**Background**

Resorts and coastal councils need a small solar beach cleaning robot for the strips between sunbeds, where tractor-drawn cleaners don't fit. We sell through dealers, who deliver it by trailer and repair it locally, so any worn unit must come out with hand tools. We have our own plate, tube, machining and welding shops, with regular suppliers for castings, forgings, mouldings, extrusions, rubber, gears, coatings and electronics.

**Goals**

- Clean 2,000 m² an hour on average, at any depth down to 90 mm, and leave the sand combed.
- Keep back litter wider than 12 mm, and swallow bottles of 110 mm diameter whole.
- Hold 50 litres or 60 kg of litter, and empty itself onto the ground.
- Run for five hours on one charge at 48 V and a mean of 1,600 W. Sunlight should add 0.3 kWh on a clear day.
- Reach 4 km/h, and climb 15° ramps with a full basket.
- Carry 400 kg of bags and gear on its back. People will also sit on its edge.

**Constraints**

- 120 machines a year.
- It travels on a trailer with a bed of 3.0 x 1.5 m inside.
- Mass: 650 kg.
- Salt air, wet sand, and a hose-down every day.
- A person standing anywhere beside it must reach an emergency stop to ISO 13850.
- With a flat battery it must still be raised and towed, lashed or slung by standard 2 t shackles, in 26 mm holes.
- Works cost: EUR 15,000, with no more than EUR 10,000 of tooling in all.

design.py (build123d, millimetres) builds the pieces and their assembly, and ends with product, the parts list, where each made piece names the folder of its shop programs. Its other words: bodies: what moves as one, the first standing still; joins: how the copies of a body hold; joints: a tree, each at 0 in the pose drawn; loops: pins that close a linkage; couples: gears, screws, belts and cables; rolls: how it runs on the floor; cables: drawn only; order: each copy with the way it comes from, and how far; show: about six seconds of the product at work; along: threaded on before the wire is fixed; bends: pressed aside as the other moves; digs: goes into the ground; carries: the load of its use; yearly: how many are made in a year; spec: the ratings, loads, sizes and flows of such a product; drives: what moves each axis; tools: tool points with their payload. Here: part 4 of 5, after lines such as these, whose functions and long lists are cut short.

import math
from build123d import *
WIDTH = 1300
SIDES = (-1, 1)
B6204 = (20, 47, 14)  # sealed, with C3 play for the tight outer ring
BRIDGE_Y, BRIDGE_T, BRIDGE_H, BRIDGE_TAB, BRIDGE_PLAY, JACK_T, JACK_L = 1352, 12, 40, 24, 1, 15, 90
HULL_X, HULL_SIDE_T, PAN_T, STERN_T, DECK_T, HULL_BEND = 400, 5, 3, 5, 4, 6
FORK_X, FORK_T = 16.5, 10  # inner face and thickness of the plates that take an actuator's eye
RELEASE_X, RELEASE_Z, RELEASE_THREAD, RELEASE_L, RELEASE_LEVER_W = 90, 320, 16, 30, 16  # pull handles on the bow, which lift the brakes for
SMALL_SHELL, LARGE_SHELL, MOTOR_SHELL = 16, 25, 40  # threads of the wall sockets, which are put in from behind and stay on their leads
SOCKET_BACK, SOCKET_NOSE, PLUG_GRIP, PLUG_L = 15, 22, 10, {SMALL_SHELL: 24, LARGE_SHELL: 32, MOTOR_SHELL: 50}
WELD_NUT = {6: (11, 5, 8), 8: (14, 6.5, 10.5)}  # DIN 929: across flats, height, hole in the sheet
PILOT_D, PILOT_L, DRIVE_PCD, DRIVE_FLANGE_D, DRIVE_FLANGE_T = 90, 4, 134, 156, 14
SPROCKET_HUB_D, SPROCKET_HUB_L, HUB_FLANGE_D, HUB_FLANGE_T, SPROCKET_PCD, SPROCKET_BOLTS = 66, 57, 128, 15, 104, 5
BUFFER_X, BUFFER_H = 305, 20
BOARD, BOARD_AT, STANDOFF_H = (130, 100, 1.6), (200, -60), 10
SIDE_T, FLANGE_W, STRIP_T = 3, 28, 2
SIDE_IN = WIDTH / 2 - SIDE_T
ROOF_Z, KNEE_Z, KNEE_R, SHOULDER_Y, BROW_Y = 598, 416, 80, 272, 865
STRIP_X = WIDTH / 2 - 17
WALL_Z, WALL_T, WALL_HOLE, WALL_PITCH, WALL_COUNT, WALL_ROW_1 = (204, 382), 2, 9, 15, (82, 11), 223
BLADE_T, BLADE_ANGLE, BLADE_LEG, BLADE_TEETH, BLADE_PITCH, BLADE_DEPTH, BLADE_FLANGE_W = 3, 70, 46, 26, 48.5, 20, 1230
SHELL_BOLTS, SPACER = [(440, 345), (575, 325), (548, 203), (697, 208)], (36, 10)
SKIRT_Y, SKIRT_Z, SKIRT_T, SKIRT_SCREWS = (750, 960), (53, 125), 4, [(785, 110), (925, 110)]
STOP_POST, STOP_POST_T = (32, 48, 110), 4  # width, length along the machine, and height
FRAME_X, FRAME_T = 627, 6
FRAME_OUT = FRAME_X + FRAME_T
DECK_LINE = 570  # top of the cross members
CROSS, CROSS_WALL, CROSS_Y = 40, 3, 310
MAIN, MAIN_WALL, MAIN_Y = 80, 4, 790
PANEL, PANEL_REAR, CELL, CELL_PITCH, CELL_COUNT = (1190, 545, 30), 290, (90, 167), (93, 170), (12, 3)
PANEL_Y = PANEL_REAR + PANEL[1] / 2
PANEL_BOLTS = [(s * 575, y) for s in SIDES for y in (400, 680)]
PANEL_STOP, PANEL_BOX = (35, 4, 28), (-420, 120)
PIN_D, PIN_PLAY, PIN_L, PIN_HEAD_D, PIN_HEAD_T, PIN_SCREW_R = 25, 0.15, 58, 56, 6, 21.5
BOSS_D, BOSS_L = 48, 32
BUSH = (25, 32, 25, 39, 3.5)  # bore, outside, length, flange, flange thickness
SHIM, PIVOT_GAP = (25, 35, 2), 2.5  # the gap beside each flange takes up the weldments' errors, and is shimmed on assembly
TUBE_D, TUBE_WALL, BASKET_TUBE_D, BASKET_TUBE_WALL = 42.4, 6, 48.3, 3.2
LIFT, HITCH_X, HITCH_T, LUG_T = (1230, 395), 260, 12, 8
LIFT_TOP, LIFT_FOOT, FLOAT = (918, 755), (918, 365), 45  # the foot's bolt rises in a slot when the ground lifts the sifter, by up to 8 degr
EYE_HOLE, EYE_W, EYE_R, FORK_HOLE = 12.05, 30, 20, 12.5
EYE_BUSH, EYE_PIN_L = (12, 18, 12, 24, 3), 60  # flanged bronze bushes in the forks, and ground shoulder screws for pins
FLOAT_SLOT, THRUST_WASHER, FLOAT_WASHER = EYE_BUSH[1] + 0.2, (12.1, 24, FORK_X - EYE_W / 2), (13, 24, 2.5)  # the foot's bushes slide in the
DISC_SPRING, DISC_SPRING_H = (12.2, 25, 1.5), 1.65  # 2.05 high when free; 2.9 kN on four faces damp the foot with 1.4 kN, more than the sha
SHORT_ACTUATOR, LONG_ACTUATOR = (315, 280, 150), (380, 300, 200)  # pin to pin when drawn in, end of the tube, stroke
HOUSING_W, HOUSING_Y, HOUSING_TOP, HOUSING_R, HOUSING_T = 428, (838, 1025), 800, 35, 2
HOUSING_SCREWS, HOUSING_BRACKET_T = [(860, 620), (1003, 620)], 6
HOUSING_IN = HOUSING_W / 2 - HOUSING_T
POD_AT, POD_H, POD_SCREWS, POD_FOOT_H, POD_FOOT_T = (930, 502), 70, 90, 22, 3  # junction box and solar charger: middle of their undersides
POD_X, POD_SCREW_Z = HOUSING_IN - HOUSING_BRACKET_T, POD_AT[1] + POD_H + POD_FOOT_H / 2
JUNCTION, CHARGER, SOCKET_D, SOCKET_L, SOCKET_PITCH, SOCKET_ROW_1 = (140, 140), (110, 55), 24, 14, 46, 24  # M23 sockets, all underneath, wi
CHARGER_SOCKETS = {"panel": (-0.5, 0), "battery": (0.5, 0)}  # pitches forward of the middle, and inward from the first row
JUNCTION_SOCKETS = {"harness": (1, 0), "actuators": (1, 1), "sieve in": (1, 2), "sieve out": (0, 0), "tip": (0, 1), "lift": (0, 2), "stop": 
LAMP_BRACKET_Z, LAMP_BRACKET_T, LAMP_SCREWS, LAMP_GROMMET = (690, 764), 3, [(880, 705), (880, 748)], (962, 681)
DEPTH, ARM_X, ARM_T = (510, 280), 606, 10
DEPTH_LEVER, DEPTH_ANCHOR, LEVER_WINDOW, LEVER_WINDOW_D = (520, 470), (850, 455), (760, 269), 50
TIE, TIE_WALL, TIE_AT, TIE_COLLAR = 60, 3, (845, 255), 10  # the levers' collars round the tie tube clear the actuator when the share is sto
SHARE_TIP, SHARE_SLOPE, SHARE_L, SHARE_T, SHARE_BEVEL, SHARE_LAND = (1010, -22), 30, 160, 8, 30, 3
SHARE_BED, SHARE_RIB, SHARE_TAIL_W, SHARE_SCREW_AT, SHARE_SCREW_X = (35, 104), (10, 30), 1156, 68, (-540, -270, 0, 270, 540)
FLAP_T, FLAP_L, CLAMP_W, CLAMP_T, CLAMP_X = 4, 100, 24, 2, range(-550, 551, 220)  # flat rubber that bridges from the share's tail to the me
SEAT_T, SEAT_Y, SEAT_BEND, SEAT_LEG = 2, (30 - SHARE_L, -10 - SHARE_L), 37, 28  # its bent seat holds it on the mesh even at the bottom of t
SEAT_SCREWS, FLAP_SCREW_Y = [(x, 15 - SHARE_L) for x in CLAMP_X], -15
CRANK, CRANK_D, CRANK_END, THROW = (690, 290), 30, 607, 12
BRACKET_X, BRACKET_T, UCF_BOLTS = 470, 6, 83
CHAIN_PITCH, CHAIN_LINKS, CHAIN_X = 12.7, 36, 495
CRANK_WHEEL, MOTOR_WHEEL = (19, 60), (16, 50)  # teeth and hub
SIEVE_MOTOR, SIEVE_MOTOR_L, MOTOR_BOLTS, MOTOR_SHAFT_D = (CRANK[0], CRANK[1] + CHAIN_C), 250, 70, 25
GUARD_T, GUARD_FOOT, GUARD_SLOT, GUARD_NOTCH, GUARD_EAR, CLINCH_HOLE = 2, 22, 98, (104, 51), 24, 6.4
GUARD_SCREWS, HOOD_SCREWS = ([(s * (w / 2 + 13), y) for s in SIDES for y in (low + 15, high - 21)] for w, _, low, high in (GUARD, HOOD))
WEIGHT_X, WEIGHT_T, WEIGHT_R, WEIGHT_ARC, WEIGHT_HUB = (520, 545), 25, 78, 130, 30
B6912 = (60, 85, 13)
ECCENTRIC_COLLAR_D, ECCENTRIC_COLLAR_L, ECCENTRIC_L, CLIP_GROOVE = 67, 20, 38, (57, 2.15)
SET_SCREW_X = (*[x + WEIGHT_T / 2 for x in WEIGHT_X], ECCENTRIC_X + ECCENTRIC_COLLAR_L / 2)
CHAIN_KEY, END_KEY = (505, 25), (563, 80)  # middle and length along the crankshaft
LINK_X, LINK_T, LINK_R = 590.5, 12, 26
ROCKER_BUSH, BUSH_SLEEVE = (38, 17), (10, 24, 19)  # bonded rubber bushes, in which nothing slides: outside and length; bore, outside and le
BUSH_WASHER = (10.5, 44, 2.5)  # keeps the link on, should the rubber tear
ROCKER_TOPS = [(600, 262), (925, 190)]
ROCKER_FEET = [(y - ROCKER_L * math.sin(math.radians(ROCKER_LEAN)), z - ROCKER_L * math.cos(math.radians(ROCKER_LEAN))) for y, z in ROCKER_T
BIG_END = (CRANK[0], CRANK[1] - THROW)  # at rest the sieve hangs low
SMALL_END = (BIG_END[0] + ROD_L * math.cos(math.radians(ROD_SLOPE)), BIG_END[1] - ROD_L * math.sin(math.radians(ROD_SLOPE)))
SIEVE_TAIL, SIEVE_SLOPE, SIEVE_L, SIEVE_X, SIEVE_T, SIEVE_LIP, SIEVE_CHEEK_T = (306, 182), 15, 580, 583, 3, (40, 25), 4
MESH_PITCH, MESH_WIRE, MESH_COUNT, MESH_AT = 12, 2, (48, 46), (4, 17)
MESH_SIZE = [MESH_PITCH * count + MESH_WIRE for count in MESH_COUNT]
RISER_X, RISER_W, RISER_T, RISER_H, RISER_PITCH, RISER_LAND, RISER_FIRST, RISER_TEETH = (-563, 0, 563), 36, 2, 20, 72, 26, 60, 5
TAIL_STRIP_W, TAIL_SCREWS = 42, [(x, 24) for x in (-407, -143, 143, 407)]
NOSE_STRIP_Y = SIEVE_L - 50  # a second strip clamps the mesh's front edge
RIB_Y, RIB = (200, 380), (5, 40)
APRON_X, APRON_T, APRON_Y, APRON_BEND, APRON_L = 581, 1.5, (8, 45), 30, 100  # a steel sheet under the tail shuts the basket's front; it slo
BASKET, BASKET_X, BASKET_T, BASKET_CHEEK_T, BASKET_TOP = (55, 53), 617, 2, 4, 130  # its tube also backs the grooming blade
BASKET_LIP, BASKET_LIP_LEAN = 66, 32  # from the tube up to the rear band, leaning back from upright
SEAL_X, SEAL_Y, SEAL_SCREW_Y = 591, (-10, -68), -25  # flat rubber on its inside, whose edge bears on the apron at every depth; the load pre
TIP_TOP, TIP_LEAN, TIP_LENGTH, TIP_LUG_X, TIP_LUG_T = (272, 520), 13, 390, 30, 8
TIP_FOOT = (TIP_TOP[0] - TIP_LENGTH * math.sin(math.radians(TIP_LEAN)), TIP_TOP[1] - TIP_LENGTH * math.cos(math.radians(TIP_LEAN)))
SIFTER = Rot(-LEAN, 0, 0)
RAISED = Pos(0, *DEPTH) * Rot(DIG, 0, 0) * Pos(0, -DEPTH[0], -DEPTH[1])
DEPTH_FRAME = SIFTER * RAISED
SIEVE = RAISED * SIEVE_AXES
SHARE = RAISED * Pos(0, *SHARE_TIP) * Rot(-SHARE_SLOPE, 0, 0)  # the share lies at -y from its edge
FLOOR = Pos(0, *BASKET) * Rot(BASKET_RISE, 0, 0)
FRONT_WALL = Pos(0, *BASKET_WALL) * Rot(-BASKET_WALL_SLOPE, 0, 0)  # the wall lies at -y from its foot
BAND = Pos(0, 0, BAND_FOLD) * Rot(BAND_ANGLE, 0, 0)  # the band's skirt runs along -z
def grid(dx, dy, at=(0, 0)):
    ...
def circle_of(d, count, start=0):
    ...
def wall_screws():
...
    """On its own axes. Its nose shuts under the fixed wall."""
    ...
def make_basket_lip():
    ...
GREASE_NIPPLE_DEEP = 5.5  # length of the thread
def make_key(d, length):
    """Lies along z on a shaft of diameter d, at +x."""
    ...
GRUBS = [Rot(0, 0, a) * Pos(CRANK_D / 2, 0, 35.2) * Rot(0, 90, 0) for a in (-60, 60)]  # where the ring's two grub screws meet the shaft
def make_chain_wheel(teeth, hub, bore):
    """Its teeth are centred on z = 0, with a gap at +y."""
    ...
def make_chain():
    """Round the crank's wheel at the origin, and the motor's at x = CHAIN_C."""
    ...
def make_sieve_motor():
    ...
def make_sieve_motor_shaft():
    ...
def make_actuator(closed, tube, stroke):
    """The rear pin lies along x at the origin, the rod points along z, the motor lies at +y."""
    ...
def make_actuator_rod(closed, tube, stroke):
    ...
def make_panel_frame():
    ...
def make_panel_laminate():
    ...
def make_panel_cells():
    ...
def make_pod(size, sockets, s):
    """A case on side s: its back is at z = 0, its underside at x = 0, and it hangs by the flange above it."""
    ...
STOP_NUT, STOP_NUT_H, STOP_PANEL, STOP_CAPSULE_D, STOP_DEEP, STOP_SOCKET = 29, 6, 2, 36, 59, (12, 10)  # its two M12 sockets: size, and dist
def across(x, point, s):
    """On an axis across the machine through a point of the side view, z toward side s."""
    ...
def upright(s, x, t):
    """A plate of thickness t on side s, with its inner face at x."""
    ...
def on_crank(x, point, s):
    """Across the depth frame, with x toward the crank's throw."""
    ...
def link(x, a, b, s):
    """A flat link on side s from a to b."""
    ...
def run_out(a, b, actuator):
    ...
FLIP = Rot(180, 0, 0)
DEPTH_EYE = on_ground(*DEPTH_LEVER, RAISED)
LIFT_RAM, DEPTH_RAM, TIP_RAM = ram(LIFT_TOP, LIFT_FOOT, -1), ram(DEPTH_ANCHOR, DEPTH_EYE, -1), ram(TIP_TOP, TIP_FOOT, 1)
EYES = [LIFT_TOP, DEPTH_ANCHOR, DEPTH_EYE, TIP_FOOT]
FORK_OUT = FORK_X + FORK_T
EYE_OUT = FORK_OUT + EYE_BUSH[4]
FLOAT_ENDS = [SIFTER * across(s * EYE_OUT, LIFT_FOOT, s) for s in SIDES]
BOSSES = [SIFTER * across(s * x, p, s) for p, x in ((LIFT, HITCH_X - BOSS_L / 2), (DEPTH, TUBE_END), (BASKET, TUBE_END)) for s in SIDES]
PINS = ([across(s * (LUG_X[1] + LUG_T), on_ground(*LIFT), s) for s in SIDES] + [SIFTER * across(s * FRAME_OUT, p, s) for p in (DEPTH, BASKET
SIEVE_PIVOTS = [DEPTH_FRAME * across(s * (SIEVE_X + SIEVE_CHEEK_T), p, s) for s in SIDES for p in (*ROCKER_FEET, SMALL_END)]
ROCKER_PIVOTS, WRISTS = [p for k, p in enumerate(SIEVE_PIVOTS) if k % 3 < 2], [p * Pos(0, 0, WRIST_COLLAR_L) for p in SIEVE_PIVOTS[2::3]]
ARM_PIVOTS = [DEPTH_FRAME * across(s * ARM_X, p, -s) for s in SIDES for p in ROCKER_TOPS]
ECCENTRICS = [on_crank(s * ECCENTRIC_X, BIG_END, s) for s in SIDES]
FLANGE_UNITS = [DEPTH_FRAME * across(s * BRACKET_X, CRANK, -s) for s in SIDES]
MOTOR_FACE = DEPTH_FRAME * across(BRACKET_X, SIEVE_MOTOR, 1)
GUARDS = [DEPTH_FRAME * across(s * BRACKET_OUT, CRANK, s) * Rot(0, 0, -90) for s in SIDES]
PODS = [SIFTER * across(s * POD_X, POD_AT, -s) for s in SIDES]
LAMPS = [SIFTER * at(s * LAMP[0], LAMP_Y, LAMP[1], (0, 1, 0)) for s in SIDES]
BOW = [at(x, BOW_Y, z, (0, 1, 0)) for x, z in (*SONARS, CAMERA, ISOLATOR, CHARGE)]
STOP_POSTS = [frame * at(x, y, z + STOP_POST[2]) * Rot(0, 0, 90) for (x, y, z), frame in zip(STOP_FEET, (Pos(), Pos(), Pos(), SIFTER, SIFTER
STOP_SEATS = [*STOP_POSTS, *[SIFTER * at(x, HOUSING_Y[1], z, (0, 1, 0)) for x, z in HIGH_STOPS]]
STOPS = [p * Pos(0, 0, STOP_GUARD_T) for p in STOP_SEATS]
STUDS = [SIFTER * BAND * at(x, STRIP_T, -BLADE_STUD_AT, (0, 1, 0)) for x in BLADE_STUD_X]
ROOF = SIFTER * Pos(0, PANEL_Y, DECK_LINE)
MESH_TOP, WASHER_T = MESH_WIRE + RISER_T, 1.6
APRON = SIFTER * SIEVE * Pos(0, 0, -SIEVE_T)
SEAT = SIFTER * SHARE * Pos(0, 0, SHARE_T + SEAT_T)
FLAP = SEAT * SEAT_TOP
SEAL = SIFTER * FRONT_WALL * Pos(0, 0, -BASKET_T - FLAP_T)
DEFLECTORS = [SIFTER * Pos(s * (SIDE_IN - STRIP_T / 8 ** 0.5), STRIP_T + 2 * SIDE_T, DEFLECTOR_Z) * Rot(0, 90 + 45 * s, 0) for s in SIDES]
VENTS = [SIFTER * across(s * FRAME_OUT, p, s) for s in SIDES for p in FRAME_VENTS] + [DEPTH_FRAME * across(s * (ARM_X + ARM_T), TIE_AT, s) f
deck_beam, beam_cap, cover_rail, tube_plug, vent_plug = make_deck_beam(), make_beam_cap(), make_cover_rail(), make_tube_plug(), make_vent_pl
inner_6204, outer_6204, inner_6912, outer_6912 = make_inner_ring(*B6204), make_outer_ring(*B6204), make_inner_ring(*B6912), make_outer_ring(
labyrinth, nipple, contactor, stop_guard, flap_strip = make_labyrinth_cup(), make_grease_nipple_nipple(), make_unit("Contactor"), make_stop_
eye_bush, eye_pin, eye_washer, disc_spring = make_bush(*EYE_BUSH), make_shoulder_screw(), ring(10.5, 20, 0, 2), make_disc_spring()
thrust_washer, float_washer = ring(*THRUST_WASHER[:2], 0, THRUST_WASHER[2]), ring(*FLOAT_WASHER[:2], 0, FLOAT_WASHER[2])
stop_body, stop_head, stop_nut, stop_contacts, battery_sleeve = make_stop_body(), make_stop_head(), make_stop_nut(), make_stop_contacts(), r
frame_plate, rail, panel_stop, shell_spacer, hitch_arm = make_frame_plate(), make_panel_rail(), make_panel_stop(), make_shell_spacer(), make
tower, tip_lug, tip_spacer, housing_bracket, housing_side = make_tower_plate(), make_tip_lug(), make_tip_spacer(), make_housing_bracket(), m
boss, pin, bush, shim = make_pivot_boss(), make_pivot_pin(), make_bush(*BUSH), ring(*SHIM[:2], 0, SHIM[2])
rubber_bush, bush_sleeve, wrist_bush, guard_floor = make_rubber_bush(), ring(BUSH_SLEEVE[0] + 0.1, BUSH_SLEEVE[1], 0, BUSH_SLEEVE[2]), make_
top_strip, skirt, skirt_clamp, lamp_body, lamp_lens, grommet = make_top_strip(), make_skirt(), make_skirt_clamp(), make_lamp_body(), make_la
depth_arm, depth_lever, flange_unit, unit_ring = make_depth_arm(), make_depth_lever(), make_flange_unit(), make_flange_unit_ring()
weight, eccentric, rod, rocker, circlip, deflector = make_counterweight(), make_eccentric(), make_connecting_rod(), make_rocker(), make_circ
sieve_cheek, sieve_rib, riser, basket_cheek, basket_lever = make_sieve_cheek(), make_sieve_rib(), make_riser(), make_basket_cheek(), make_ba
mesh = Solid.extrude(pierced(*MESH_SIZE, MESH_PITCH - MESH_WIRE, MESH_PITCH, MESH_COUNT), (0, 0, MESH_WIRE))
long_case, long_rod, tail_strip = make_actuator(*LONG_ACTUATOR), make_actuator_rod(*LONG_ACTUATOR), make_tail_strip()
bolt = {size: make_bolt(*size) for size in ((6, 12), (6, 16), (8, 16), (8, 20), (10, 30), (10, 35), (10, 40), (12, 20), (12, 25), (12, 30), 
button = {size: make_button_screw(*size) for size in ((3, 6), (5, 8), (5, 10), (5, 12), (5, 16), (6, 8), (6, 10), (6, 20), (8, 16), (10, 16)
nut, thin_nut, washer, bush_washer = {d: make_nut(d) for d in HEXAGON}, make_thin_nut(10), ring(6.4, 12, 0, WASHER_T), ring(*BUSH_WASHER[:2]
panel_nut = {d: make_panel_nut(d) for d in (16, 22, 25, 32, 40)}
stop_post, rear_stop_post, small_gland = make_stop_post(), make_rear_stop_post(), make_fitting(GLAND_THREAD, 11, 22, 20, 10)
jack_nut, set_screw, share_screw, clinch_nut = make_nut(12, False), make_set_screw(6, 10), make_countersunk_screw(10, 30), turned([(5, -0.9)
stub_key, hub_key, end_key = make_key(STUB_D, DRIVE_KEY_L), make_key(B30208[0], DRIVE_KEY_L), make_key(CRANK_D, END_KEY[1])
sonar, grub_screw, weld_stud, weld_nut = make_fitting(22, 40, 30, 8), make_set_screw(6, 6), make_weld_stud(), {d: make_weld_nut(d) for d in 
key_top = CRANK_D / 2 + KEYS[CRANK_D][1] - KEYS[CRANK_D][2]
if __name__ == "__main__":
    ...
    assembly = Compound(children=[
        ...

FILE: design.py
        *[b * Pos(0, 0, -PAN_T) * FLIP * panel_nut[22] for b in BOW[:4]],  # Bow nut
        BOW[4] * Pos(0, 0, -PAN_T) * FLIP * panel_nut[32],  # Socket nut-1

        SIFTER * Pos(0, MAIN_Y, DECK_LINE - MAIN / 2) * make_main_beam(),  # Main beam-1
        SIFTER * Pos(0, CROSS_Y, DECK_LINE - CROSS / 2) * make_cross_member(),  # Cross member-1
        *[SIFTER * upright(s, FRAME_X, FRAME_T) * frame_plate for s in SIDES],  # Frame plate
        *[SIFTER * Pos(x, (CROSS_Y + CROSS / 2 + MAIN_Y - MAIN / 2) / 2, DECK_LINE) * Rot(0, 0, 180 * (x < 0)) * rail for x, y in PANEL_BOLTS[::2]],  # Panel rail
        *[SIFTER * Pos(s * (PANEL[0] - PANEL_STOP[0]) / 2, PANEL_REAR, DECK_LINE - 4) * panel_stop for s in SIDES],  # Panel stop
        *[SIFTER * across(s * FRAME_OUT, p, s) * shell_spacer for s in SIDES for p in SHELL_BOLTS],  # Shell spacer
        *[SIFTER * Pos(s * HITCH_X, 0, 0) * hitch_arm for s in SIDES],  # Hitch arm
        *[SIFTER * upright(s, FORK_X, FORK_T) * tower for s in SIDES],  # Tower plate
        *[SIFTER * upright(s, TIP_LUG_X, TIP_LUG_T) * tip_lug for s in SIDES],  # Tip lug
        *[SIFTER * upright(s, POD_X, HOUSING_BRACKET_T) * housing_bracket for s in SIDES],  # Housing bracket
        *[b * boss for b in BOSSES],  # Pivot boss
        *[b * Pos(0, 0, BOSS_L) * bush for b in BOSSES],  # Pivot bush
        *[b * Pos(0, 0, BOSS_L + BUSH[4] + PIVOT_GAP - SHIM[2]) * shim for b in BOSSES],  # Pivot shim
        *[v * vent_plug for v in VENTS],  # Vent plug
        *[p * pin for p in PINS],  # Pivot pin
        *[p * Pos(0, k * PIN_SCREW_R, PIN_HEAD_T) * bolt[6, 12] for p in PINS for k in SIDES],  # Pin screw
        ROOF * make_panel_frame(),  # Panel frame-1
        ROOF * make_panel_laminate(),  # Panel laminate-1
        ROOF * make_panel_cells(),  # Panel cells-1
        *[SIFTER * Pos(*p, DECK_LINE - 3) * FLIP * bolt[6, 12] for p in PANEL_BOLTS],  # Panel bolt

        LIFT_RAM * long_case,  # Lift actuator-1
        LIFT_RAM * run_out(LIFT_TOP, LIFT_FOOT, LONG_ACTUATOR) * long_rod,  # Lift rod-1
        DEPTH_RAM * make_actuator(*SHORT_ACTUATOR),  # Depth actuator-1
        DEPTH_RAM * run_out(DEPTH_ANCHOR, DEPTH_EYE, SHORT_ACTUATOR) * make_actuator_rod(*SHORT_ACTUATOR),  # Depth rod-1
        TIP_RAM * long_case,  # Tip actuator-1
        TIP_RAM * run_out(TIP_TOP, TIP_FOOT, LONG_ACTUATOR) * long_rod,  # Tip rod-1
        *[SIFTER * across(s * FORK_OUT, p, s) * eye_bush for p in EYES for s in SIDES],  # Eye bush
        *[SIFTER * across(-EYE_OUT, p, -1) * eye_pin for p in EYES],  # Eye bolt
        *[SIFTER * across(EYE_PIN_L - EYE_OUT, p, 1) * eye_washer for p in EYES],  # Eye washer
        *[SIFTER * across(EYE_PIN_L - EYE_OUT + 2, p, 1) * nut[10] for p in EYES],  # Eye nut
        *[SIFTER * across(s * EYE_W / 2, LIFT_FOOT, s) * thrust_washer for s in SIDES],  # Thrust washer
        *[p * Pos(0, 0, -EYE_BUSH[4]) * eye_bush for p in FLOAT_ENDS],  # Float bush
        *[FLOAT_ENDS[1] * p * disc_spring for p in (Pos(), Pos(0, 0, 2 * DISC_SPRING_H) * FLIP)],  # Float spring
        *[p * Pos(0, 0, z) * float_washer for p, z in zip(FLOAT_ENDS, (0, 2 * DISC_SPRING_H))],  # Float washer
        FLOAT_ENDS[0] * Pos(0, 0, FLOAT_WASHER[2]) * bolt[12, 90],  # Float bolt-1
        FLOAT_ENDS[1] * Pos(0, 0, 2 * DISC_SPRING_H + FLOAT_WASHER[2]) * nut[12],  # Float nut-1
        SIFTER * across(-TIP_LUG_X - TIP_LUG_T, TIP_TOP, -1) * bolt[12, 100],  # Cross bolt-1
        SIFTER * across(TIP_LUG_X + TIP_LUG_T, TIP_TOP, 1) * nut[12],  # Cross nut-1
        *[SIFTER * across(s * TIP_LUG_X, TIP_TOP, -s) * tip_spacer for s in SIDES],  # Tip spacer

        SIFTER * make_housing_wrap(),  # Housing wrap-1
        *[SIFTER * upright(s, HOUSING_IN, HOUSING_T) * housing_side for s in SIDES],  # Housing side
        *[SIFTER * across(s * HOUSING_W / 2, p, s) * button[6, 8] for s in SIDES for p in HOUSING_SCREWS],  # Housing screw
        SIFTER * make_lamp_bracket_left(),  # Lamp bracket left-1
        SIFTER * make_lamp_bracket_right(),  # Lamp bracket right-1
        *[SIFTER * across(s * (HOUSING_W / 2 + LAMP_BRACKET_T), p, s) * button[5, 12] for s in SIDES for p in LAMP_SCREWS],  # Bracket screw
        *[SIFTER * across(s * HOUSING_IN, p, -s) * nut[5] for s in SIDES for p in LAMP_SCREWS],  # Bracket nut
        *[lamp * lamp_body for lamp in LAMPS],  # Lamp body
        *[lamp * lamp_lens for lamp in LAMPS],  # Lamp lens
        *[lamp * Pos(0, 0, -LAMP_BRACKET_T) * FLIP * bolt[8, 16] for lamp in LAMPS],  # Lamp bolt
        *[SIFTER * across(s * HOUSING_IN, LAMP_GROMMET, s) * grommet for s in SIDES],  # Grommet
        *[p * stop_post for p in STOP_POSTS[:3]],  # Stop post
        *[p * rear_stop_post for p in STOP_POSTS[3:]],  # Rear stop post
        *[p * stop_guard for p in STOP_SEATS],  # Stop guard
        *[p * stop_body for p in STOPS],  # Stop button
        *[p * stop_head for p in STOPS],  # Stop head
        *[p * Pos(0, 0, STOP_PANEL - t) * stop_nut for p, t in zip(STOP_SEATS, (*[STOP_POST_T] * 5, *[HOUSING_T] * 2))],  # Stop nut
        *[p * stop_contacts for p in STOPS],  # Stop contacts
        PODS[0] * make_pod(CHARGER, CHARGER_SOCKETS, -1),  # Solar charger-1
        PODS[1] * make_pod(JUNCTION, JUNCTION_SOCKETS, 1),  # Junction box-1
        *[p * Pos(POD_SCREW_Z - POD_AT[1], k * POD_SCREWS / 2, POD_FOOT_T) * button[5, 8] for p in PODS for k in SIDES],  # Pod screw

        SIFTER * make_side_plate_left(),  # Side plate left-1
        SIFTER * make_side_plate_right(),  # Side plate right-1
        *[p * deflector for p in DEFLECTORS],  # Deflector
        *[SIFTER * Pos(s * STRIP_X, 0, ROOF_Z) * top_strip for s in SIDES],  # Top strip
        SIFTER * make_rear_strip_left(),  # Rear strip left-1
        SIFTER * make_rear_strip_right(),  # Rear strip right-1
        *[SIFTER * p * Pos(0, 0, STRIP_T) * button[5, 12] for s in SIDES for p in strip_screws(s * STRIP_X)],  # Strip screw
        *[SIFTER * p * Pos(0, 0, -SIDE_T) * FLIP * nut[5] for s in SIDES for p in strip_screws(s * STRIP_X)],  # Strip nut
        SIFTER * make_rear_band(),  # Rear band-1
        SIFTER * Pos(0, STRIP_T + WALL_T, sum(WALL_Z) / 2) * Rot(90, 0, 0) * make_rear_wall(),  # Rear wall-1
        SIFTER * BAND * make_grooming_blade(),  # Grooming blade-1
        *[p * weld_stud for p in STUDS],  # Blade stud
        *[p * Pos(0, 0, BLADE_T) * washer for p in STUDS],  # Blade washer
        *[p * Pos(0, 0, BLADE_T + WASHER_T) * nut[6] for p in STUDS],  # Blade nut
        *[SIFTER * across(s * WIDTH / 2, p, s) * button[10, 16] for s in SIDES for p in SHELL_BOLTS],  # Shell screw
        *[SIFTER * upright(s, SIDE_IN - SKIRT_T, SKIRT_T) * skirt for s in SIDES],  # Skirt
        *[SIFTER * upright(s, SIDE_IN - SKIRT_T - 4, 4) * skirt_clamp for s in SIDES],  # Skirt clamp
        *[SIFTER * across(s * WIDTH / 2, p, s) * button[6, 20] for s in SIDES for p in SKIRT_SCREWS],  # Skirt screw
        *[SIFTER * across(s * (SIDE_IN - SKIRT_T - 4), p, -s) * nut[6] for s in SIDES for p in SKIRT_SCREWS],  # Skirt nut

        SIFTER * Pos(0, *DEPTH) * make_pivot_tube(),  # Pivot tube-1
        DEPTH_FRAME * Pos(0, *TIE_AT) * make_tie_tube(),  # Tie tube-1
        DEPTH_FRAME * Pos(0, *CRANK) * make_shaft_tube(),  # Shaft tube-1
        *[DEPTH_FRAME * upright(s, ARM_X, ARM_T) * depth_arm for s in SIDES],  # Depth arm
        *[DEPTH_FRAME * upright(s, FORK_X, FORK_T) * depth_lever for s in SIDES],  # Depth lever
        DEPTH_FRAME * upright(-1, BRACKET_X, BRACKET_T) * make_shaker_bracket_left(),  # Shaker bracket left-1
        DEPTH_FRAME * upright(1, BRACKET_X, BRACKET_T) * make_shaker_bracket_right(),  # Shaker bracket right-1
        SIFTER * SHARE * make_share_bed(),  # Share bed-1
        SIFTER * SHARE * Pos(0, SHARE_RIB[0] / 2 + 4 - SHARE_BED[1], -SHARE_T) * make_share_rib(),  # Share rib-1
        SIFTER * SHARE * make_share(),  # Share-1
        *[SIFTER * SHARE * Pos(x, -SHARE_SCREW_AT, SHARE_T) * share_screw for x in SHARE_SCREW_X],  # Share screw
        *[SIFTER * SHARE * Pos(x, -SHARE_SCREW_AT, -SHARE_T) * FLIP * nut[10] for x in SHARE_SCREW_X],  # Share nut
        SEAT * make_flap_seat(),  # Flap seat-1
        *[SEAT * Pos(*p) * button[6, 20] for p in SEAT_SCREWS],  # Seat screw
        *[SIFTER * SHARE * Pos(*p) * FLIP * nut[6] for p in SEAT_SCREWS],  # Seat nut
        FLAP * make_share_flap(),  # Share flap-1
        FLAP * Pos(0, FLAP_SCREW_Y, FLAP_T) * flap_strip,  # Flap strip-1
        *[FLAP * Pos(x, FLAP_SCREW_Y, FLAP_T + CLAMP_T) * button[5, 16] for x in CLAMP_X],  # Flap screw
        *[FLAP * Pos(x, FLAP_SCREW_Y, -SEAT_T) * FLIP * nut[5] for x in CLAMP_X],  # Flap nut

        *[u * flange_unit for u in FLANGE_UNITS],  # Crank bearing housing
        *[u * unit_ring for u in FLANGE_UNITS],  # Crank bearing ring
        *[u * g * Pos(0, 0, 6) * grub_screw for u in FLANGE_UNITS for g in GRUBS],  # Grub screw
        *[u * Pos(*p, -BRACKET_T) * FLIP * bolt[10, 35] for u in FLANGE_UNITS for p in grid(UCF_BOLTS, UCF_BOLTS)],  # Bearing bolt
        *[u * Pos(*p, 14) * nut[10] for u in FLANGE_UNITS for p in grid(UCF_BOLTS, UCF_BOLTS)],  # Bearing nut
        DEPTH_FRAME * Pos(0, *CRANK) * FLIP * make_crankshaft(),  # Crankshaft-1
        on_crank(CHAIN_KEY[0], CRANK, 1) * make_key(CRANK_D, CHAIN_KEY[1]),  # Chain key-1
        *[on_crank(s * END_KEY[0], CRANK, s) * end_key for s in SIDES],  # End key
        *[on_crank(s * x, CRANK, s) * weight for s in SIDES for x in WEIGHT_X],  # Counterweight
        *[e * eccentric for e in ECCENTRICS],  # Eccentric
        *[DEPTH_FRAME * Pos(x, CRANK[0], CRANK[1] - key_top - 10) * FLIP * set_screw for x in [s * x for s in SIDES for x in SET_SCREW_X] + [CHAIN_X + 14]],  # Set screw
        DEPTH_FRAME * Pos(CHAIN_X + 14, SIEVE_MOTOR[0], SIEVE_MOTOR[1] + key_top + (MOTOR_SHAFT_D - CRANK_D) / 2 + 10) * set_screw,  # Set screw-8
        *[e * Pos(0, 0, ECCENTRIC_COLLAR_L) * inner_6912 for e in ECCENTRICS],  # Rod bearing inner
        *[e * Pos(0, 0, ECCENTRIC_COLLAR_L) * outer_6912 for e in ECCENTRICS],  # Rod bearing outer

        *[e * Pos(0, 0, ECCENTRIC_COLLAR_L + B6912[2]) * circlip for e in ECCENTRICS],  # Circlip
        *[link(LINK_X, BIG_END, SMALL_END, s) * rod for s in SIDES],  # Connecting rod
        *[link(LINK_X, a, b, s) * rocker for s in SIDES for a, b in zip(ROCKER_TOPS, ROCKER_FEET)],  # Rocker
        *[p * inner_6204 for p in WRISTS],  # Wrist bearing inner
        *[p * outer_6204 for p in WRISTS],  # Wrist bearing outer
        *[p * end * wrist_bush for p in WRISTS for end in (Pos(), Pos(0, 0, B6204[2]) * FLIP)],  # Wrist bush
        *[p * rubber_bush for p in ROCKER_PIVOTS],  # Foot bush
        *[p * bush_sleeve for p in ROCKER_PIVOTS],  # Foot sleeve
        *[p * rubber_bush for p in ARM_PIVOTS],  # Top bush
        *[p * bush_sleeve for p in ARM_PIVOTS],  # Top sleeve
        *[p * Pos(0, 0, BUSH_SLEEVE[2]) * bush_washer for p in SIEVE_PIVOTS],  # Foot washer
        *[p * Pos(0, 0, BUSH_SLEEVE[2]) * bush_washer for p in ARM_PIVOTS],  # Top washer
        *[p * Pos(0, 0, BUSH_SLEEVE[2] + BUSH_WASHER[2]) * bolt[10, 40] for p in SIEVE_PIVOTS],  # Foot screw
        *[p * Pos(0, 0, BUSH_SLEEVE[2] + BUSH_WASHER[2]) * bolt[10, 40] for p in ARM_PIVOTS],  # Top screw
        *[p * Pos(0, 0, -ARM_T) * FLIP * thin_nut for p in ARM_PIVOTS],  # Top nut
        *[p * Pos(0, 0, -SIEVE_CHEEK_T) * FLIP * nut[10] for p in SIEVE_PIVOTS],  # Foot nut
        MOTOR_FACE * make_sieve_motor(),  # Sieve motor-1
        MOTOR_FACE * make_sieve_motor_shaft(),  # Sieve motor shaft-1
        *[MOTOR_FACE * Pos(*p, BRACKET_T) * bolt[8, 20] for p in grid(MOTOR_BOLTS, MOTOR_BOLTS)],  # Motor bolt
        on_crank(CHAIN_X, CRANK, 1) * make_chain_wheel(*CRANK_WHEEL, CRANK_D),  # Crank chain wheel-1
        DEPTH_FRAME * across(CHAIN_X, SIEVE_MOTOR, 1) * make_chain_wheel(*MOTOR_WHEEL, MOTOR_SHAFT_D),  # Motor chain wheel-1
        DEPTH_FRAME * across(CHAIN_X, CRANK, 1) * make_chain(),  # Chain-1
        GUARDS[0] * make_weight_guard_left(),  # Weight guard left-1
        GUARDS[1] * make_weight_guard_right(),  # Weight guard right-1
        *[g * guard_floor for g in GUARDS],  # Guard floor
        *[g * p * clinch_nut for g in GUARDS for p in [Pos(*u, GUARD_T) for u in GUARD_SCREWS] + [u * Pos(0, 0, -GUARD_T) * FLIP for u in floor_screws()]],  # Guard nut
        *[g * p * Pos(0, 0, GUARD_T) * button[5, 8] for g in GUARDS for p in floor_screws()],  # Floor screw
        *[g * Pos(*p, -BRACKET_T) * FLIP * button[5, 12] for g in GUARDS for p in GUARD_SCREWS],  # Guard screw
        GUARDS[1] * make_chain_guard(),  # Chain guard-1
        *[GUARDS[1] * Pos(*p, GUARD_T) * clinch_nut for p in HOOD_SCREWS],  # Hood nut
        *[GUARDS[1] * Pos(*p, -BRACKET_T) * FLIP * button[5, 12] for p in HOOD_SCREWS],  # Hood screw

        SIFTER * SIEVE * make_sieve_frame(),  # Sieve frame-1
        *[SIFTER * SIEVE * Pos(0, y, -SIEVE_T) * sieve_rib for y in RIB_Y],  # Sieve rib
        *[DEPTH_FRAME * upright(s, SIEVE_X, SIEVE_CHEEK_T) * sieve_cheek for s in SIDES],  # Sieve cheek
        *[SIFTER * SIEVE * Pos(s * (MESH_AT[0] + MESH_SIZE[0] / 2), MESH_AT[1] + MESH_SIZE[1] / 2, 0) * mesh for s in SIDES],  # Mesh
        *[SIFTER * SIEVE * Pos(x, 0, MESH_WIRE) * riser for x in RISER_X],  # Riser
        SIFTER * SIEVE * Pos(0, 0, MESH_WIRE) * tail_strip,  # Tail strip-1
        SIFTER * SIEVE * Pos(0, NOSE_STRIP_Y, MESH_WIRE) * tail_strip,  # Nose strip-1
        *[SIFTER * SIEVE * Pos(*p, MESH_TOP) * bolt[6, 16] for p in sieve_screws() if p not in TAIL_SCREWS],  # Sieve bolt
        *[SIFTER * SIEVE * Pos(*p, -SIEVE_T) * FLIP * nut[6] for p in sieve_screws() if p not in TAIL_SCREWS],  # Sieve nut
        APRON * make_apron(),  # Apron-1
        *[SIFTER * SIEVE * Pos(*p, MESH_TOP) * bolt[6, 16] for p in TAIL_SCREWS],  # Apron bolt
        *[APRON * Pos(*p, -APRON_T) * FLIP * nut[6] for p in TAIL_SCREWS],  # Apron nut

        SIFTER * FRONT_WALL * make_basket_wall(),  # Basket wall-1
        *[SIFTER * across(s * (FRAME_X - BASKET_T), p, -s) * button[6, 8] for s in SIDES for p in wall_screws()],  # Wall screw
        *[SIFTER * FRONT_WALL * Pos(x, SEAL_SCREW_Y) * clinch_nut for x in CLAMP_X],  # Seal nut
        SEAL * make_apron_seal(),  # Apron seal-1
        SEAL * Pos(0, SEAL_SCREW_Y, -CLAMP_T) * flap_strip,  # Apron strip-1
        *[SEAL * Pos(x, SEAL_SCREW_Y, -CLAMP_T) * FLIP * button[5, 12] for x in CLAMP_X],  # Seal screw
        SIFTER * Pos(0, *BASKET) * make_basket_tube(),  # Basket tube-1
        SIFTER * FLOOR * make_basket_floor(),  # Basket floor-1
        SIFTER * Pos(0, *BASKET) * Rot(BASKET_LIP_LEAN, 0, 0) * Pos(0, 0, BASKET_TUBE_D / 2) * make_basket_lip(),  # Basket lip-1
        *[SIFTER * upright(s, BASKET_X, BASKET_CHEEK_T) * basket_cheek for s in SIDES],  # Basket cheek
        *[SIFTER * FLOOR * upright(s, FORK_X, FORK_T) * basket_lever for s in SIDES],  # Basket lever
    ])


# ======== The product's data

CREAM, BLACK, ZINC = "#ece6cf paint", "black paint", "zinc steel"
S235, S355, DC01, STAINLESS, ALLOY, RUBBER, FOAM = "mild steel S235", "structural steel S355", "steel DC01", "stainless steel 304", "aluminium 5052-H32", "rubber EPDM", "foam"
X, Y, Z = Vector(1, 0, 0), Vector(0, 1, 0), Vector(0, 0, 1)


def made(material, finish, *names):
    return {name: {"folder": name.lower().replace(" ", "_"), "material": material, "finish": finish} for name in names}


def standard(size, *names, **more):
    return {name: {"bought": size, **more} for name in names}


def unit(sold_as, material, finish, grams, *threads):
    return {"bought": sold_as, "material": material, "finish": finish, "grams": grams, **({"threads": list(threads)} if threads else {})}


def thread(male, d, pitch, z0, z1, x=0, y=0):
    return {"male": male, "d": d, "pitch": pitch, "from": [x, y, z0], "to": [x, y, z1]}


def cased(name, sold_as, finish, grams):
    return {name: unit(sold_as, "aluminium and plastics", finish, grams)}


def fitting_nut(d, *names):
    return {name: unit(f"panel nut M{d} x 1.5", "brass", "nickel", d // 2, thread(False, d, 1.5, 0, 5)) for name in names}


def connector(size, shell, inserts, grams):
    """A wall socket, its nut and its plug."""
    sold_as = f"circular {{}} M{shell}, IP67, each coded to fit only its mate, {inserts}"
    return {f"{size} socket": unit(sold_as.format("wall socket"), "PA6 and brass", "black plastic", grams, thread(True, shell, 1.5, 0, SOCKET_NOSE)), **fitting_nut(shell, f"{size} socket nut"),
            f"{size} plug": unit(sold_as.format("plug"), "PA6 and brass", "black plastic", grams, thread(False, shell, 1.5, -PLUG_GRIP, 0))}


def c(name, first=1, last=None):
    """The copies first to last of a piece."""
    return [f"{name}-{k}" for k in range(first, (last or first) + 1)]


def part(name, index, count=1):
    """The index-th set of count copies."""
    return c(name, index * count + 1, (index + 1) * count)


def spot(x, point, frame=SIFTER):
    return [round(v, 3) for v in (frame * Pos(x, *point)).position]


def way(v, frame=SIFTER):
    return [round(u, 5) for u in (frame * Pos(Vector(v).normalized())).position - frame.position]


def put(copies, towards=None, travel=60, frame=Pos()):
    return {"put": copies, **({"from": way(towards, frame), "travel": travel} if towards else {})}


def fit(copies, towards=None, travel=60, frame=Pos()):
    """A step on the sifter's axes."""
    return put(copies, towards, travel, SIFTER * frame)


def hang(copies, towards=None, travel=60):
    """A step on the depth frame's axes."""
    return fit(copies, towards, travel, RAISED)


def lead(copies, *moves, frame=Pos()):
    """A step in several straight moves, from its place outward."""
    return {"put": copies, "path": [[round(u * Vector(move).length, 3) for u in way(move, frame)] for move in moves]}


def group(name, *steps):
    return {"group": name, "steps": list(steps)}


def both(step):
    """Steps for the left side, then the right."""
    return [one for i, s in enumerate(SIDES) for one in step(i, X * s)]


def hinge(name, on, moves, point, x=0, frame=SIFTER, **more):
    return {"name": name, "type": "hinge", "on": on, "moves": moves, "at": spot(x, point, frame), "axis": [1, 0, 0], **more}


def pinned(a, b, point, x=0, frame=SIFTER):
    return {"between": [a, b], "at": spot(x, point, frame), "axis": [1, 0, 0]}


HANDS = ("left", "right")
WHEEL_NAMES = [f"{hand} {wheel}" for hand in HANDS for wheel in ("roller 1", "roller 2", "roller 3", "roller 4", "idler")]
DISCS = [discs for i in (0, 1) for discs in (*[part("Roller disc", 4 * i + k, 2) for k in range(4)], part("Idler disc", i, 2))]
ROCKERS = [f"{hand} {end} rocker" for hand in HANDS for end in ("rear", "front")]
RAMS = [("lift", "Lift", LIFT_TOP, LIFT_FOOT, LONG_ACTUATOR, "carrier"), ("depth", "Depth", DEPTH_ANCHOR, DEPTH_EYE, SHORT_ACTUATOR, "depth frame"), ("tip", "Tip", TIP_TOP, TIP_FOOT, LONG_ACTUATOR, "basket")]
GEAR_MOTOR = "brushless gear motor 48 V 2 kW 3000 rpm, planetary reducer 30:1 with hollow keyed output, 24 V spring brake 16 N m with release lever, Hall encoder"
SHAKER_MOTOR = "brushless gear motor 48 V 750 W 3000 rpm, planetary reducer 5:1, keyed shaft 25"
ACTUATOR = "electric linear actuator 24 V, 10000 N, 5 mm/s at full load and 9 mm/s lightly loaded, IP66, bushed eyes, hand-crank socket, end switches, settable overload cut-out and potentiometer, stroke {}"
SOLAR = "framed solar panel 18 V 100 W, 1190 x 545 x 30, 36 cells"
E_STOP = "emergency stop button 22 mm, 40 mm head, key release, 2 NC in a sealed capsule with two M12 sockets, IP67 in front and behind"
LAMP_UNIT = "LED work lamp 24 V 10 W, IP67, tapped M8 at the back"
RUBBER_BUSH = "bonded rubber-metal torsion bush 10 x 38 x 17, inner sleeve 24 x 19, 2 kN radial, for 15 degrees each way"
TAPER, UCF, B6912_NAME = "taper roller bearing 30208, 40 x 80 x 19.75", "flanged bearing unit UCF206, shaft 30, bolts 83 apart, triple-lip seals", "ball bearing 6912-2RS, 60 x 85 x 13"

# Screws in tapped holes and clinch nuts go in with medium thread locker, which also seals those that pass a wall of the hull or the box.
# The cross bolt's nut is run down only until it touches, the float bolt's until each disc spring is 1.65 high. The rubber bushes' bolts are tightened at mid-stroke.
# Painted steel has a zinc-rich primer under its powder. Laser-cut and punched metal is brushed flat on both faces, which breaks its edges 0.3 to 0.5.
PIECES = {
    **made(S235, BLACK, "Hull pan", "Hull stern", "Deck", "Deck beam", "Bearer", "Cover post", "Track beam", "Beam cap", "Crush sleeve", "Outrigger", "Outrigger foot", "Fork bridge"),
    "Jack lug": {**made(S235, BLACK, "Jack lug")["Jack lug"], "threads": [{"male": False, "d": 12, "pitch": 1.75, "from": [0, 0, 0], "to": [0, -JACK_T, 0]}]},
    **made(S355, BLACK, "Hull side", "Hull rib", "Tail plate", "Hitch lug", "Tow eye", "Roller plate", "Fork leg", "Wheel hub", "Roller disc", "Idler disc", "Bearing housing"),
    **made("steel C45", ZINC, "Wheel axle", "Sprocket hub", "Eccentric"),
    **made("alloy steel 42CrMo4", "chrome", "Drive shaft"),
    **made("wear steel 450 HB", BLACK, "Sprocket"),
    **made("wear steel 450 HB", "steel", "Share"),
    **made(STAINLESS, "stainless steel", "Pivot pin", "Sand shield", "Tip spacer", "Crankshaft", "Labyrinth cup", "Wrist bush", "Flap seat", "Flap strip", "Apron"),
    "Apron strip": made(STAINLESS, "stainless steel", "Flap strip")["Flap strip"],
    **made(STAINLESS, CREAM, "Riser", "Tail strip"), "Nose strip": made(STAINLESS, CREAM, "Tail strip")["Tail strip"],  # the sand scours their paint off
    **made(S235, ZINC, "End washer", "Counterweight", "Skirt clamp"),
    **made(ALLOY, BLACK, "Hatch", "Box tray", "Box end", "Box lid"),  # black, to radiate the drivers' heat
    **made(RUBBER, "black rubber", "Skirt", "Share flap", "Apron seal"),
    **made(FOAM, "black rubber", "Hatch gasket", "Box gasket", "Battery pad"),
    **made("FR4", "green plastic", "Control board"),
    **made(DC01, CREAM, "Housing wrap", "Housing side", "Top strip", "Rear strip left", "Rear strip right", "Rear band", "Rear wall", "Chain guard", "Weight guard left", "Weight guard right", "Guard floor",
           "Deflector", "Basket floor", "Basket lip", "Basket wall"),
    **made(S235, CREAM, "Stop post", "Rear stop post", "Cover", "Cover tube", "Cover beam", "Cover rail", "Cross member", "Panel rail", "Panel stop", "Shell spacer", "Housing bracket", "Side plate left", "Side plate right", "Grooming blade",
           "Shaft tube", "Sieve frame", "Sieve rib", "Basket tube", "Basket cheek"),
    **made(S235, "white paint", "Lamp bracket left", "Lamp bracket right"),
    **made(S355, CREAM, "Main beam", "Frame plate", "Hitch arm", "Tower plate", "Tip lug", "Pivot boss", "Pivot tube", "Tie tube", "Depth arm", "Depth lever", "Shaker bracket left", "Shaker bracket right", "Share bed",
           "Share rib", "Connecting rod", "Rocker", "Sieve cheek", "Basket lever", "Wing rib"),

    **standard("ISO4017 M6x12", "Pin screw", "Panel bolt"), **standard("ISO4017 M6x16", "Sieve bolt", "Apron bolt"), **standard("ISO4017 M8x20", "Battery bolt", "Motor bolt"),
    **standard("ISO4017 M10x30", "Sprocket bolt", "Drive bolt"), **standard("ISO4017 M10x35", "Bearing bolt"), **standard("ISO4017 M10x40", "Foot screw", "Top screw"), **standard("ISO4017 M12x20", "Beam bolt"),
    **standard("ISO4017 M12x25", "Axle bolt", "End bolt"), **standard("ISO4017 M12x30", "Idler bolt"), **standard("ISO4017 M12x90", "Jack screw"), **standard("ISO4017 M12x150", "Fork bolt"),
    "Eye bolt": unit("shoulder screw ISO 7379 12 x 60, M10, 12.9", "alloy steel", "zinc flake steel", 75, thread(True, 10, 1.5, -EYE_PIN_L - 2, -EYE_PIN_L - 16)),
    "Float bolt": unit("hexagon bolt ISO 4014 M12 x 90, 10.9", "alloy steel", ZINC, 94, thread(True, 12, 1.75, -60, -90)),
    **{f"{name} bush": unit("flanged sintered bush 12 x 18 x 12, flange 24 x 3", "sintered bronze", "bronze", 15) for name in ("Eye", "Float")},
    "Thrust washer": unit("thrust washer 12 x 24 x 1.5", "phosphor bronze", "bronze", 4), "Float spring": unit("disc spring DIN 2093 A 25 x 12.2 x 1.5, 2.05 high, 2900 N", "stainless spring steel", "stainless steel", 4),
    "Grease nipple": unit("grease nipple M6, DIN 71412 A, straight", ZINC, ZINC, 3.1, thread(True, 6, 1, -GREASE_NIPPLE_DEEP, 0)),
    "Cross bolt": unit("hexagon bolt ISO 4014 M12 x 100, 10.9", "alloy steel", ZINC, 103, thread(True, 12, 1.75, -70, -100)),
    **standard("ISO7045 M3x6", "Board screw"), **standard("ISO7380 M5x8", "Pod screw", "Floor screw"), **standard("ISO7380 M5x12", "Strip screw", finish="grey steel"), **standard("ISO7380 M5x10", "Unit screw"),
    **standard("ISO7380 M5x12", "Lid screw", "Bracket screw", "Filter screw", "Guard screw", "Hood screw", "Seal screw", finish=ZINC), **standard("ISO7380 M6x10", "Buffer screw"), **standard("ISO7380 M6x8", "Housing screw", "Wall screw", finish=ZINC),
    **standard("ISO7380 M6x20", "Skirt screw", "Seat screw"), **standard("ISO7380 M5x16", "Flap screw"), **standard("ISO7380 M8x16", "Cover screw", finish="blackened steel"), **standard("ISO7380 M10x16", "Shell screw"),
    **standard("ISO10642 M10x30", "Share screw"), **standard("ISO4026 M6x10", "Set screw"), **standard("ISO4026 M6x6", "Grub screw"), **standard("CLINCH M5", "Clinch nut", "Unit nut", "Guard nut", "Hood nut", "Seal nut"), **standard("ISO4032 M12", "Jack nut"),
    **standard("ISO7040 M5", "Bracket nut", "Strip nut", "Flap nut"), **standard("ISO7040 M6", "Sieve nut", "Blade nut", "Skirt nut", "Hatch nut", "Seat nut", "Apron nut"), **standard("ISO4017 M8x16", "Lamp bolt"),
    **standard("ISO4035 M10", "Top nut"), **standard("ISO7089 M6", "Blade washer"), **standard("ISO7089 M10", "Eye washer"), **standard("ISO7089 M12", "Float washer"),
    **standard("ISO7040 M10", "Share nut", "Bearing nut", "Foot nut", "Eye nut"), **standard("ISO7040 M12", "Fork nut", "Float nut", "Cross nut"),
    **fitting_nut(16, "Antenna nut", "Small gland nut", "Release nut"), **fitting_nut(22, "Bow nut"), **fitting_nut(32, "Socket nut"),
    **connector("Motor", MOTOR_SHELL, "3 x 120 A and 8 signal pins", 110), **connector("Large", LARGE_SHELL, "from 1 x 200 A to 12 x 10 A", 40), **connector("Small", SMALL_SHELL, "2 to 5 pins, or coaxial", 12),
    **{f"{end} bush": unit(RUBBER_BUSH, "steel and rubber NR", "black rubber", 38) for end in ("Foot", "Top")},
    **{f"{end} washer": unit("large washer 10.5 x 44 x 2.5, 300 HV", "steel", ZINC, 28) for end in ("Foot", "Top")},
    **{f"{end} sleeve": unit(RUBBER_BUSH, "steel", ZINC, 55) for end in ("Foot", "Top")},
    **{name: unit(f"hexagon weld nut DIN 929 M{d}, unplated", S235, BLACK, grams, thread(False, d, pitch, -1, WELD_NUT[d][1] - 1)) for name, d, pitch, grams in (("Box weld nut", 6, 1, 3), ("Battery weld nut", 8, 1.25, 5))},
    **{name: unit("weld stud M6 x 16, ISO 13918 PT, steel 4.8, copper plated", S235, "copper plated steel", 3, thread(True, 6, 1, 2, 16)) for name in ("Blade stud", "Hatch stud")},
    **{f"{name} sleeve": unit("spacer sleeve 8.4 x 12 x 4", "stainless steel 304", "stainless steel", 2) for name in ("Hatch", "Box")},
    "Battery sleeve": unit("thick washer 8.4 x 20 x 4", "stainless steel 304", "stainless steel", 8),
    "Filter fan": unit("filter fan 24 V 20 W, 120 m3/h, 150 x 150, IP55, with washable mat", "ABS", "black plastic", 800),
    "Outlet filter": unit("outlet filter 150 x 150, IP55, with washable mat", "ABS", "black plastic", 200),
    "Pivot shim": unit("shim ring DIN 988 25 x 35 x 2; 0.5 to 4 as measured", "stainless steel 304", "stainless steel", 7),
    "Vent plug": unit("rubber blanking plug for a 14 mm hole", "rubber EPDM", "black rubber", 2), "Rail plug": unit("ribbed plug for tube 30 x 30 x 2", "PE", "white plastic", 5),
    "Pivot bush": unit("flanged sintered bush 25 x 32 x 25, flange 39 x 3.5", "sintered bronze", "bronze", 61),
    "Standoff": unit("hexagon standoff M3 x 10, male and female", "brass", "brass", 2, thread(True, 3, 0.5, 0, -6), thread(False, 3, 0.5, STANDOFF_H, STANDOFF_H - 7)),
    "Stub key": unit("parallel key DIN 6885 A 10 x 8 x 50", "steel C45", "steel", 30), "Hub key": unit("parallel key DIN 6885 A 12 x 8 x 50", "steel C45", "steel", 36),
    "Chain key": unit("parallel key DIN 6885 A 8 x 7 x 25", "steel C45", "steel", 10), "End key": unit("parallel key DIN 6885 A 8 x 7 x 80", "steel C45", "steel", 34),
    **standard("BEARING 6204", "Wheel bearing inner", "Wheel bearing outer", "Wrist bearing inner", "Wrist bearing outer"),
    "Rod bearing inner": unit(B6912_NAME, "bearing steel 100Cr6", "bright steel", 75), "Rod bearing outer": unit(B6912_NAME, "bearing steel 100Cr6", "bright steel", 120),
    "Taper cup": unit(TAPER, "bearing steel 100Cr6", "ground steel", 139), "Taper cone": unit(TAPER, "bearing steel 100Cr6", "ground steel", 281),
    "Crank bearing housing": unit(UCF, "cast iron", "grey paint", 960),
    "Crank bearing ring": unit(UCF, "bearing steel 100Cr6", "bright steel", 140, *[{"male": False, "d": 6, "pitch": 1, "from": spot(0, (0, 0), g), "to": spot(0, (0, 4.8), g)} for g in GRUBS]),
    "Shaft nut": unit("self-locking slotted shaft nut KM8, M40 x 1.5", "steel", "steel", 85, thread(False, 40, 1.5, 0, 9)),
    "Shaft seal": unit("shaft seal 50 x 80 x 8 AS, with dust lip and stainless spring", "rubber NBR", "black rubber", 40),
    "Circlip": {**unit("external circlip DIN 471 60 x 2", "spring steel", "blackened steel", 13), "flexible": True},
    "Box buffer": unit("rubber buffer mount 25 x 20 M6, stud and tapped hole", "rubber NR and steel", "black rubber", 32, thread(True, 6, 1, 0, -18), thread(False, 6, 1, BUFFER_H, BUFFER_H - 8)),
    "Small gland": unit("cable gland M16 x 1.5, IP68", "PA6", "black plastic", 7, thread(True, 16, 1.5, 0, -11)),
    "Grommet": unit("rubber grommet 12 x 8 x 2", "rubber EPDM", "black rubber", 1),
    **{name: unit(f"sprocket 08B-1, {teeth} teeth, bore {bore}, keyway 8", "steel C45", "steel", grams, {"male": False, "d": 6, "pitch": 1, "from": [hub / 2, 0, 14], "to": [bore / 2, 0, 14]})
       for name, (teeth, hub), bore, grams in (("Crank chain wheel", CRANK_WHEEL, CRANK_D, 520), ("Motor chain wheel", MOTOR_WHEEL, MOTOR_SHAFT_D, 360))},
    "Chain": unit(f"roller chain 08B-1, simplex, {CHAIN_LINKS} pitches with connecting link", "steel", "grey steel", 320),
    "Mesh": unit("woven wire mesh, stainless steel 304, 10 mm openings, 2 mm wire, cut to 578 x 554", "stainless steel 304", "stainless steel", 1340),
    "Track": unit("rubber track 200 x 72 x 45, steel cores and cords", "rubber NR", "black rubber", 30300),
    "Track reducer": unit(GEAR_MOTOR, "steel", "grey paint", 10500, *[thread(False, 10, 1.5, 0, -16, *p) for p in circle_of(DRIVE_PCD, 4, 45)]),
    "Track reducer output": unit(GEAR_MOTOR, "steel", "steel", 1400), "Track motor": unit(GEAR_MOTOR, "aluminium, steel and copper", BLACK, 8600), "Track brake": unit(GEAR_MOTOR, "steel", ZINC, 2800),
    "Sieve motor": unit(SHAKER_MOTOR, "aluminium, steel and copper", BLACK, 6500, *[thread(False, 8, 1.25, 0, -18, *p) for p in grid(MOTOR_BOLTS, MOTOR_BOLTS)]),
    "Sieve motor shaft": unit(SHAKER_MOTOR, "steel", "steel", 400),
    **{f"{name} actuator": unit(ACTUATOR.format(size[2]), "aluminium and steel", "#26262a paint", 3600) for _, name, _, _, size, _ in RAMS},
    **{f"{name} rod": unit(ACTUATOR.format(size[2]), "stainless steel", "chrome", 1200) for _, name, _, _, size, _ in RAMS},
    "Panel frame": unit(SOLAR, "aluminium", "aluminium", 1500, *[thread(False, 6, 1, 0, 12, x, y - PANEL_Y) for x, y in PANEL_BOLTS]),
    "Panel laminate": unit(SOLAR, "glass", "white plastic", 5800), "Panel cells": unit(SOLAR, "silicon under glass", "#1c2236 plastic", 300),
    "Battery": unit("lithium iron phosphate battery 48 V 200 Ah, 300 A peak, steel case, with protection circuit, thermistors, fused poles and fused charge ports", "steel and cells", "dark grey paint", 88000),
    **cased("Track driver", "dual brushless driver 48 V 2 x 60 A, 120 A peak, CAN, with two-channel safe torque off, brake outputs fed from a 24 V input of their own, and two outlets fused at 30 and 15 A", BLACK, 1500),
    **cased("Sieve driver", "brushless driver 48 V 25 A, 50 A peak, CAN, with current trip", BLACK, 500),
    **cased("Actuator driver", "three-channel DC motor driver, 48 V in, 3 x 24 V 15 A, 40 A peak, CAN, with soft start and current limit", BLACK, 500),
    **cased("Converter", "DC converter 48 V to 24 V, 10 A", "aluminium", 600), **cased("Contactor", "main contactor 48 V 250 A, breaks 1500 A, 24 V coil with suppressor, mirror contact, switched precharge", "black plastic", 500),
    **cased("Safety relay", "safety relay 24 V, two channels, category 3, with monitored start, feedback loop and four contacts of 6 A", "yellow plastic", 200),
    **cased("Main fuse", "fuse block with ANL fuse 150 A and a 7.5 A branch fuse", "black plastic", 150), **cased("Receiver", "radio receiver 2.4 GHz and GNSS, 5 V, with signal-loss stop", "blue plastic", 40),
    "Junction box": unit("junction box IP66, 140 x 140 x 70, with nine keyed M23 sockets and fused terminals, 48 V 30 A", "PC", "grey plastic", 900),
    "Solar charger": unit("step-up solar charge controller, 18 V to 48 V, 150 W, IP67", "aluminium", "aluminium", 600),
    "Antenna": unit("puck antenna 2.4 GHz and GNSS, M16", "ASA", "black plastic", 60, thread(True, 16, 1.5, 0, -14)),
    "Sonar": unit("ultrasonic sensor 24 V, 4 m, output 0 to 10 V, IP67, M22", "PBT", "black plastic", 60, thread(True, 22, 1.5, 0, -40)),
    "Camera": unit("camera 24 V 3 W with object recognition, IP67, M22", "aluminium", BLACK, 120, thread(True, 22, 1.5, 0, -30)),
    "Isolator": unit("battery isolator switch 48 V 200 A, M22", "PA6", "red plastic", 180, thread(True, 22, 1.5, 0, -20)),
    "Charge socket": unit("keyed charging socket 48 V 50 A with cap, IP67, M32", "PA6", "black plastic", 90, thread(True, 32, 1.5, 0, -20)),
    "Brake release": unit("locking pull handle M16 with brake release cable, IP66", "stainless steel 304", "red plastic", 90, thread(True, RELEASE_THREAD, 1.5, 0, -20)),
    "Stop guard": unit("protective collar 60 x 38 for a 22 mm emergency stop", "PA6", "yellow plastic", 26),
    "Stop button": unit(E_STOP, "PA6", "black plastic", 14, thread(True, 22, 1.5, -13, -0.5)), "Stop head": unit(E_STOP, "PA6", "red plastic", 26),
    "Stop nut": unit(E_STOP, "PA6", "grey plastic", 4, thread(False, 22, 1.5, -8, -2)), "Stop contacts": unit(E_STOP, "PA6", "grey plastic", 50),
    "Lamp body": unit(LAMP_UNIT, "aluminium", "#c8202a paint", 300, thread(False, 8, 1.25, 0, 16)), "Lamp lens": unit(LAMP_UNIT, "PC", "#d8d6cc plastic", 60),
}

BODIES = {
    "carrier": ["Hull pan-1"],
    **{f"{hand} sprocket": [copy for name, n in (("Drive shaft", 1), ("Taper cone", 2), ("Shaft nut", 1), ("Stub key", 1), ("Hub key", 1), ("Sprocket hub", 1), ("Sprocket", 1), ("Sprocket bolt", SPROCKET_BOLTS),
                                                 ("Labyrinth cup", 1), ("End washer", 1), ("End bolt", 1), ("Track reducer output", 1)) for copy in part(name, i, n)] for i, hand in enumerate(HANDS)},
    **{name: [*DISCS[k], *part("Wheel hub", k), *part("Wheel bearing outer", k, 2)] for k, name in enumerate(WHEEL_NAMES)},
    "sifter": [copy for name, n in {
        "Main beam": 1, "Cross member": 1, "Frame plate": 2, "Panel rail": 2, "Panel stop": 2, "Shell spacer": 8, "Hitch arm": 2, "Tower plate": 2, "Tip lug": 2, "Housing bracket": 2, "Pivot boss": 2,
        "Pivot bush": 2, "Panel frame": 1, "Panel laminate": 1, "Panel cells": 1, "Panel bolt": 4, "Cross bolt": 1, "Cross nut": 1, "Tip spacer": 2, "Housing wrap": 1, "Housing side": 2, "Housing screw": 4,
        "Lamp bracket left": 1, "Lamp bracket right": 1, "Bracket screw": 4, "Bracket nut": 4, "Lamp body": 2, "Lamp lens": 2, "Lamp bolt": 2, "Grommet": 2, "Junction box": 1,
        "Solar charger": 1, "Pod screw": 4, "Side plate left": 1, "Side plate right": 1, "Top strip": 2, "Rear strip left": 1, "Rear strip right": 1, "Strip screw": 20, "Strip nut": 20, "Rear band": 1, "Rear wall": 1,
        "Grooming blade": 1, "Blade stud": 9, "Blade washer": 9, "Blade nut": 9, "Shell screw": 8, "Skirt": 2, "Skirt clamp": 2, "Skirt screw": 4, "Skirt nut": 4,
        "Basket wall": 1, "Wall screw": 4, "Seal nut": 6, "Apron seal": 1, "Apron strip": 1, "Seal screw": 6, "Deflector": 2, "Vent plug": 4, "Eye bush": 4, "Eye bolt": 2, "Eye washer": 2, "Eye nut": 2}.items() for copy in c(name, 1, n)]
    + c("Pivot pin", 3, 6) + c("Pivot shim", 3, 6) + c("Pin screw", 5, 12) + [f"Stop {name}-{k}" for name in ("guard", "button", "head", "nut", "contacts") for k in (4, 5, 6, 7)] + c("Rear stop post", 1, 2),
    "depth frame": [copy for name, n in {
        "Pivot tube": 1, "Tie tube": 1, "Depth arm": 2, "Depth lever": 2, "Shaker bracket left": 1, "Shaker bracket right": 1, "Share bed": 1, "Share": 1, "Share screw": 5, "Share nut": 5, "Crank bearing housing": 2, "Bearing bolt": 8,
        "Bearing nut": 8, "Top screw": 4, "Top nut": 4, "Sieve motor": 1, "Motor bolt": 4, "Chain": 1, "Weight guard left": 1, "Weight guard right": 1, "Guard screw": 8, "Guard floor": 2, "Guard nut": 12, "Floor screw": 4,
        "Chain guard": 1, "Hood nut": 4, "Hood screw": 4, "Flap seat": 1, "Seat screw": 6, "Seat nut": 6,
        "Top sleeve": 4, "Top washer": 4, "Shaft tube": 1, "Share rib": 1, "Share flap": 1, "Flap strip": 1, "Flap screw": 6, "Flap nut": 6}.items() for copy in c(name, 1, n)]
    + c("Pivot boss", 3, 4) + c("Pivot bush", 3, 4) + c("Vent plug", 5, 6) + c("Eye bush", 5, 6) + ["Eye bolt-3", "Eye washer-3", "Eye nut-3"],
    "crank": [copy for name, n in {"Crankshaft": 1, "Crank bearing ring": 2, "Grub screw": 4, "Chain key": 1, "End key": 2, "Counterweight": 4, "Eccentric": 2, "Set screw": 7, "Rod bearing inner": 2, "Circlip": 2,
                                   "Crank chain wheel": 1}.items() for copy in c(name, 1, n)],
    "shaker shaft": ["Sieve motor shaft-1", "Motor chain wheel-1", "Set screw-8"],
    **{f"{hand} rod": [*part("Connecting rod", i), *part("Rod bearing outer", i), *part("Wrist bearing outer", i)] for i, hand in enumerate(HANDS)},
    **{name: [*part("Rocker", k), *part("Top bush", k), *part("Foot bush", k)] for k, name in enumerate(ROCKERS)},
    "sieve": [copy for name, n in {"Sieve frame": 1, "Sieve rib": 2, "Sieve cheek": 2, "Mesh": 2, "Riser": 3, "Tail strip": 1, "Sieve bolt": 13, "Sieve nut": 13, "Foot screw": 6, "Foot nut": 6,
                                   "Foot sleeve": 4, "Wrist bearing inner": 2, "Wrist bush": 4, "Foot washer": 6, "Nose strip": 1, "Apron": 1, "Apron bolt": 4, "Apron nut": 4}.items() for copy in c(name, 1, n)],
    "basket": ["Basket floor-1", "Basket tube-1", "Basket lip-1", *c("Basket cheek", 1, 2), *c("Basket lever", 1, 2), *c("Pivot boss", 5, 6), *c("Pivot bush", 5, 6), *c("Eye bush", 7, 8), "Eye bolt-4", "Eye washer-4", "Eye nut-4"],
    **{f"{axis} {end}": c(f"{name} {end}") for axis, name, *_ in RAMS for end in ("actuator", "rod")},
}

COVER_CROSS = [*c("Cover tube", 1, 3), "Cover beam-1"]
BEARER_NUTS = [part(f"{load} weld nut", k, 2) for load in ("Box", "Battery") for k in (0, 1)]
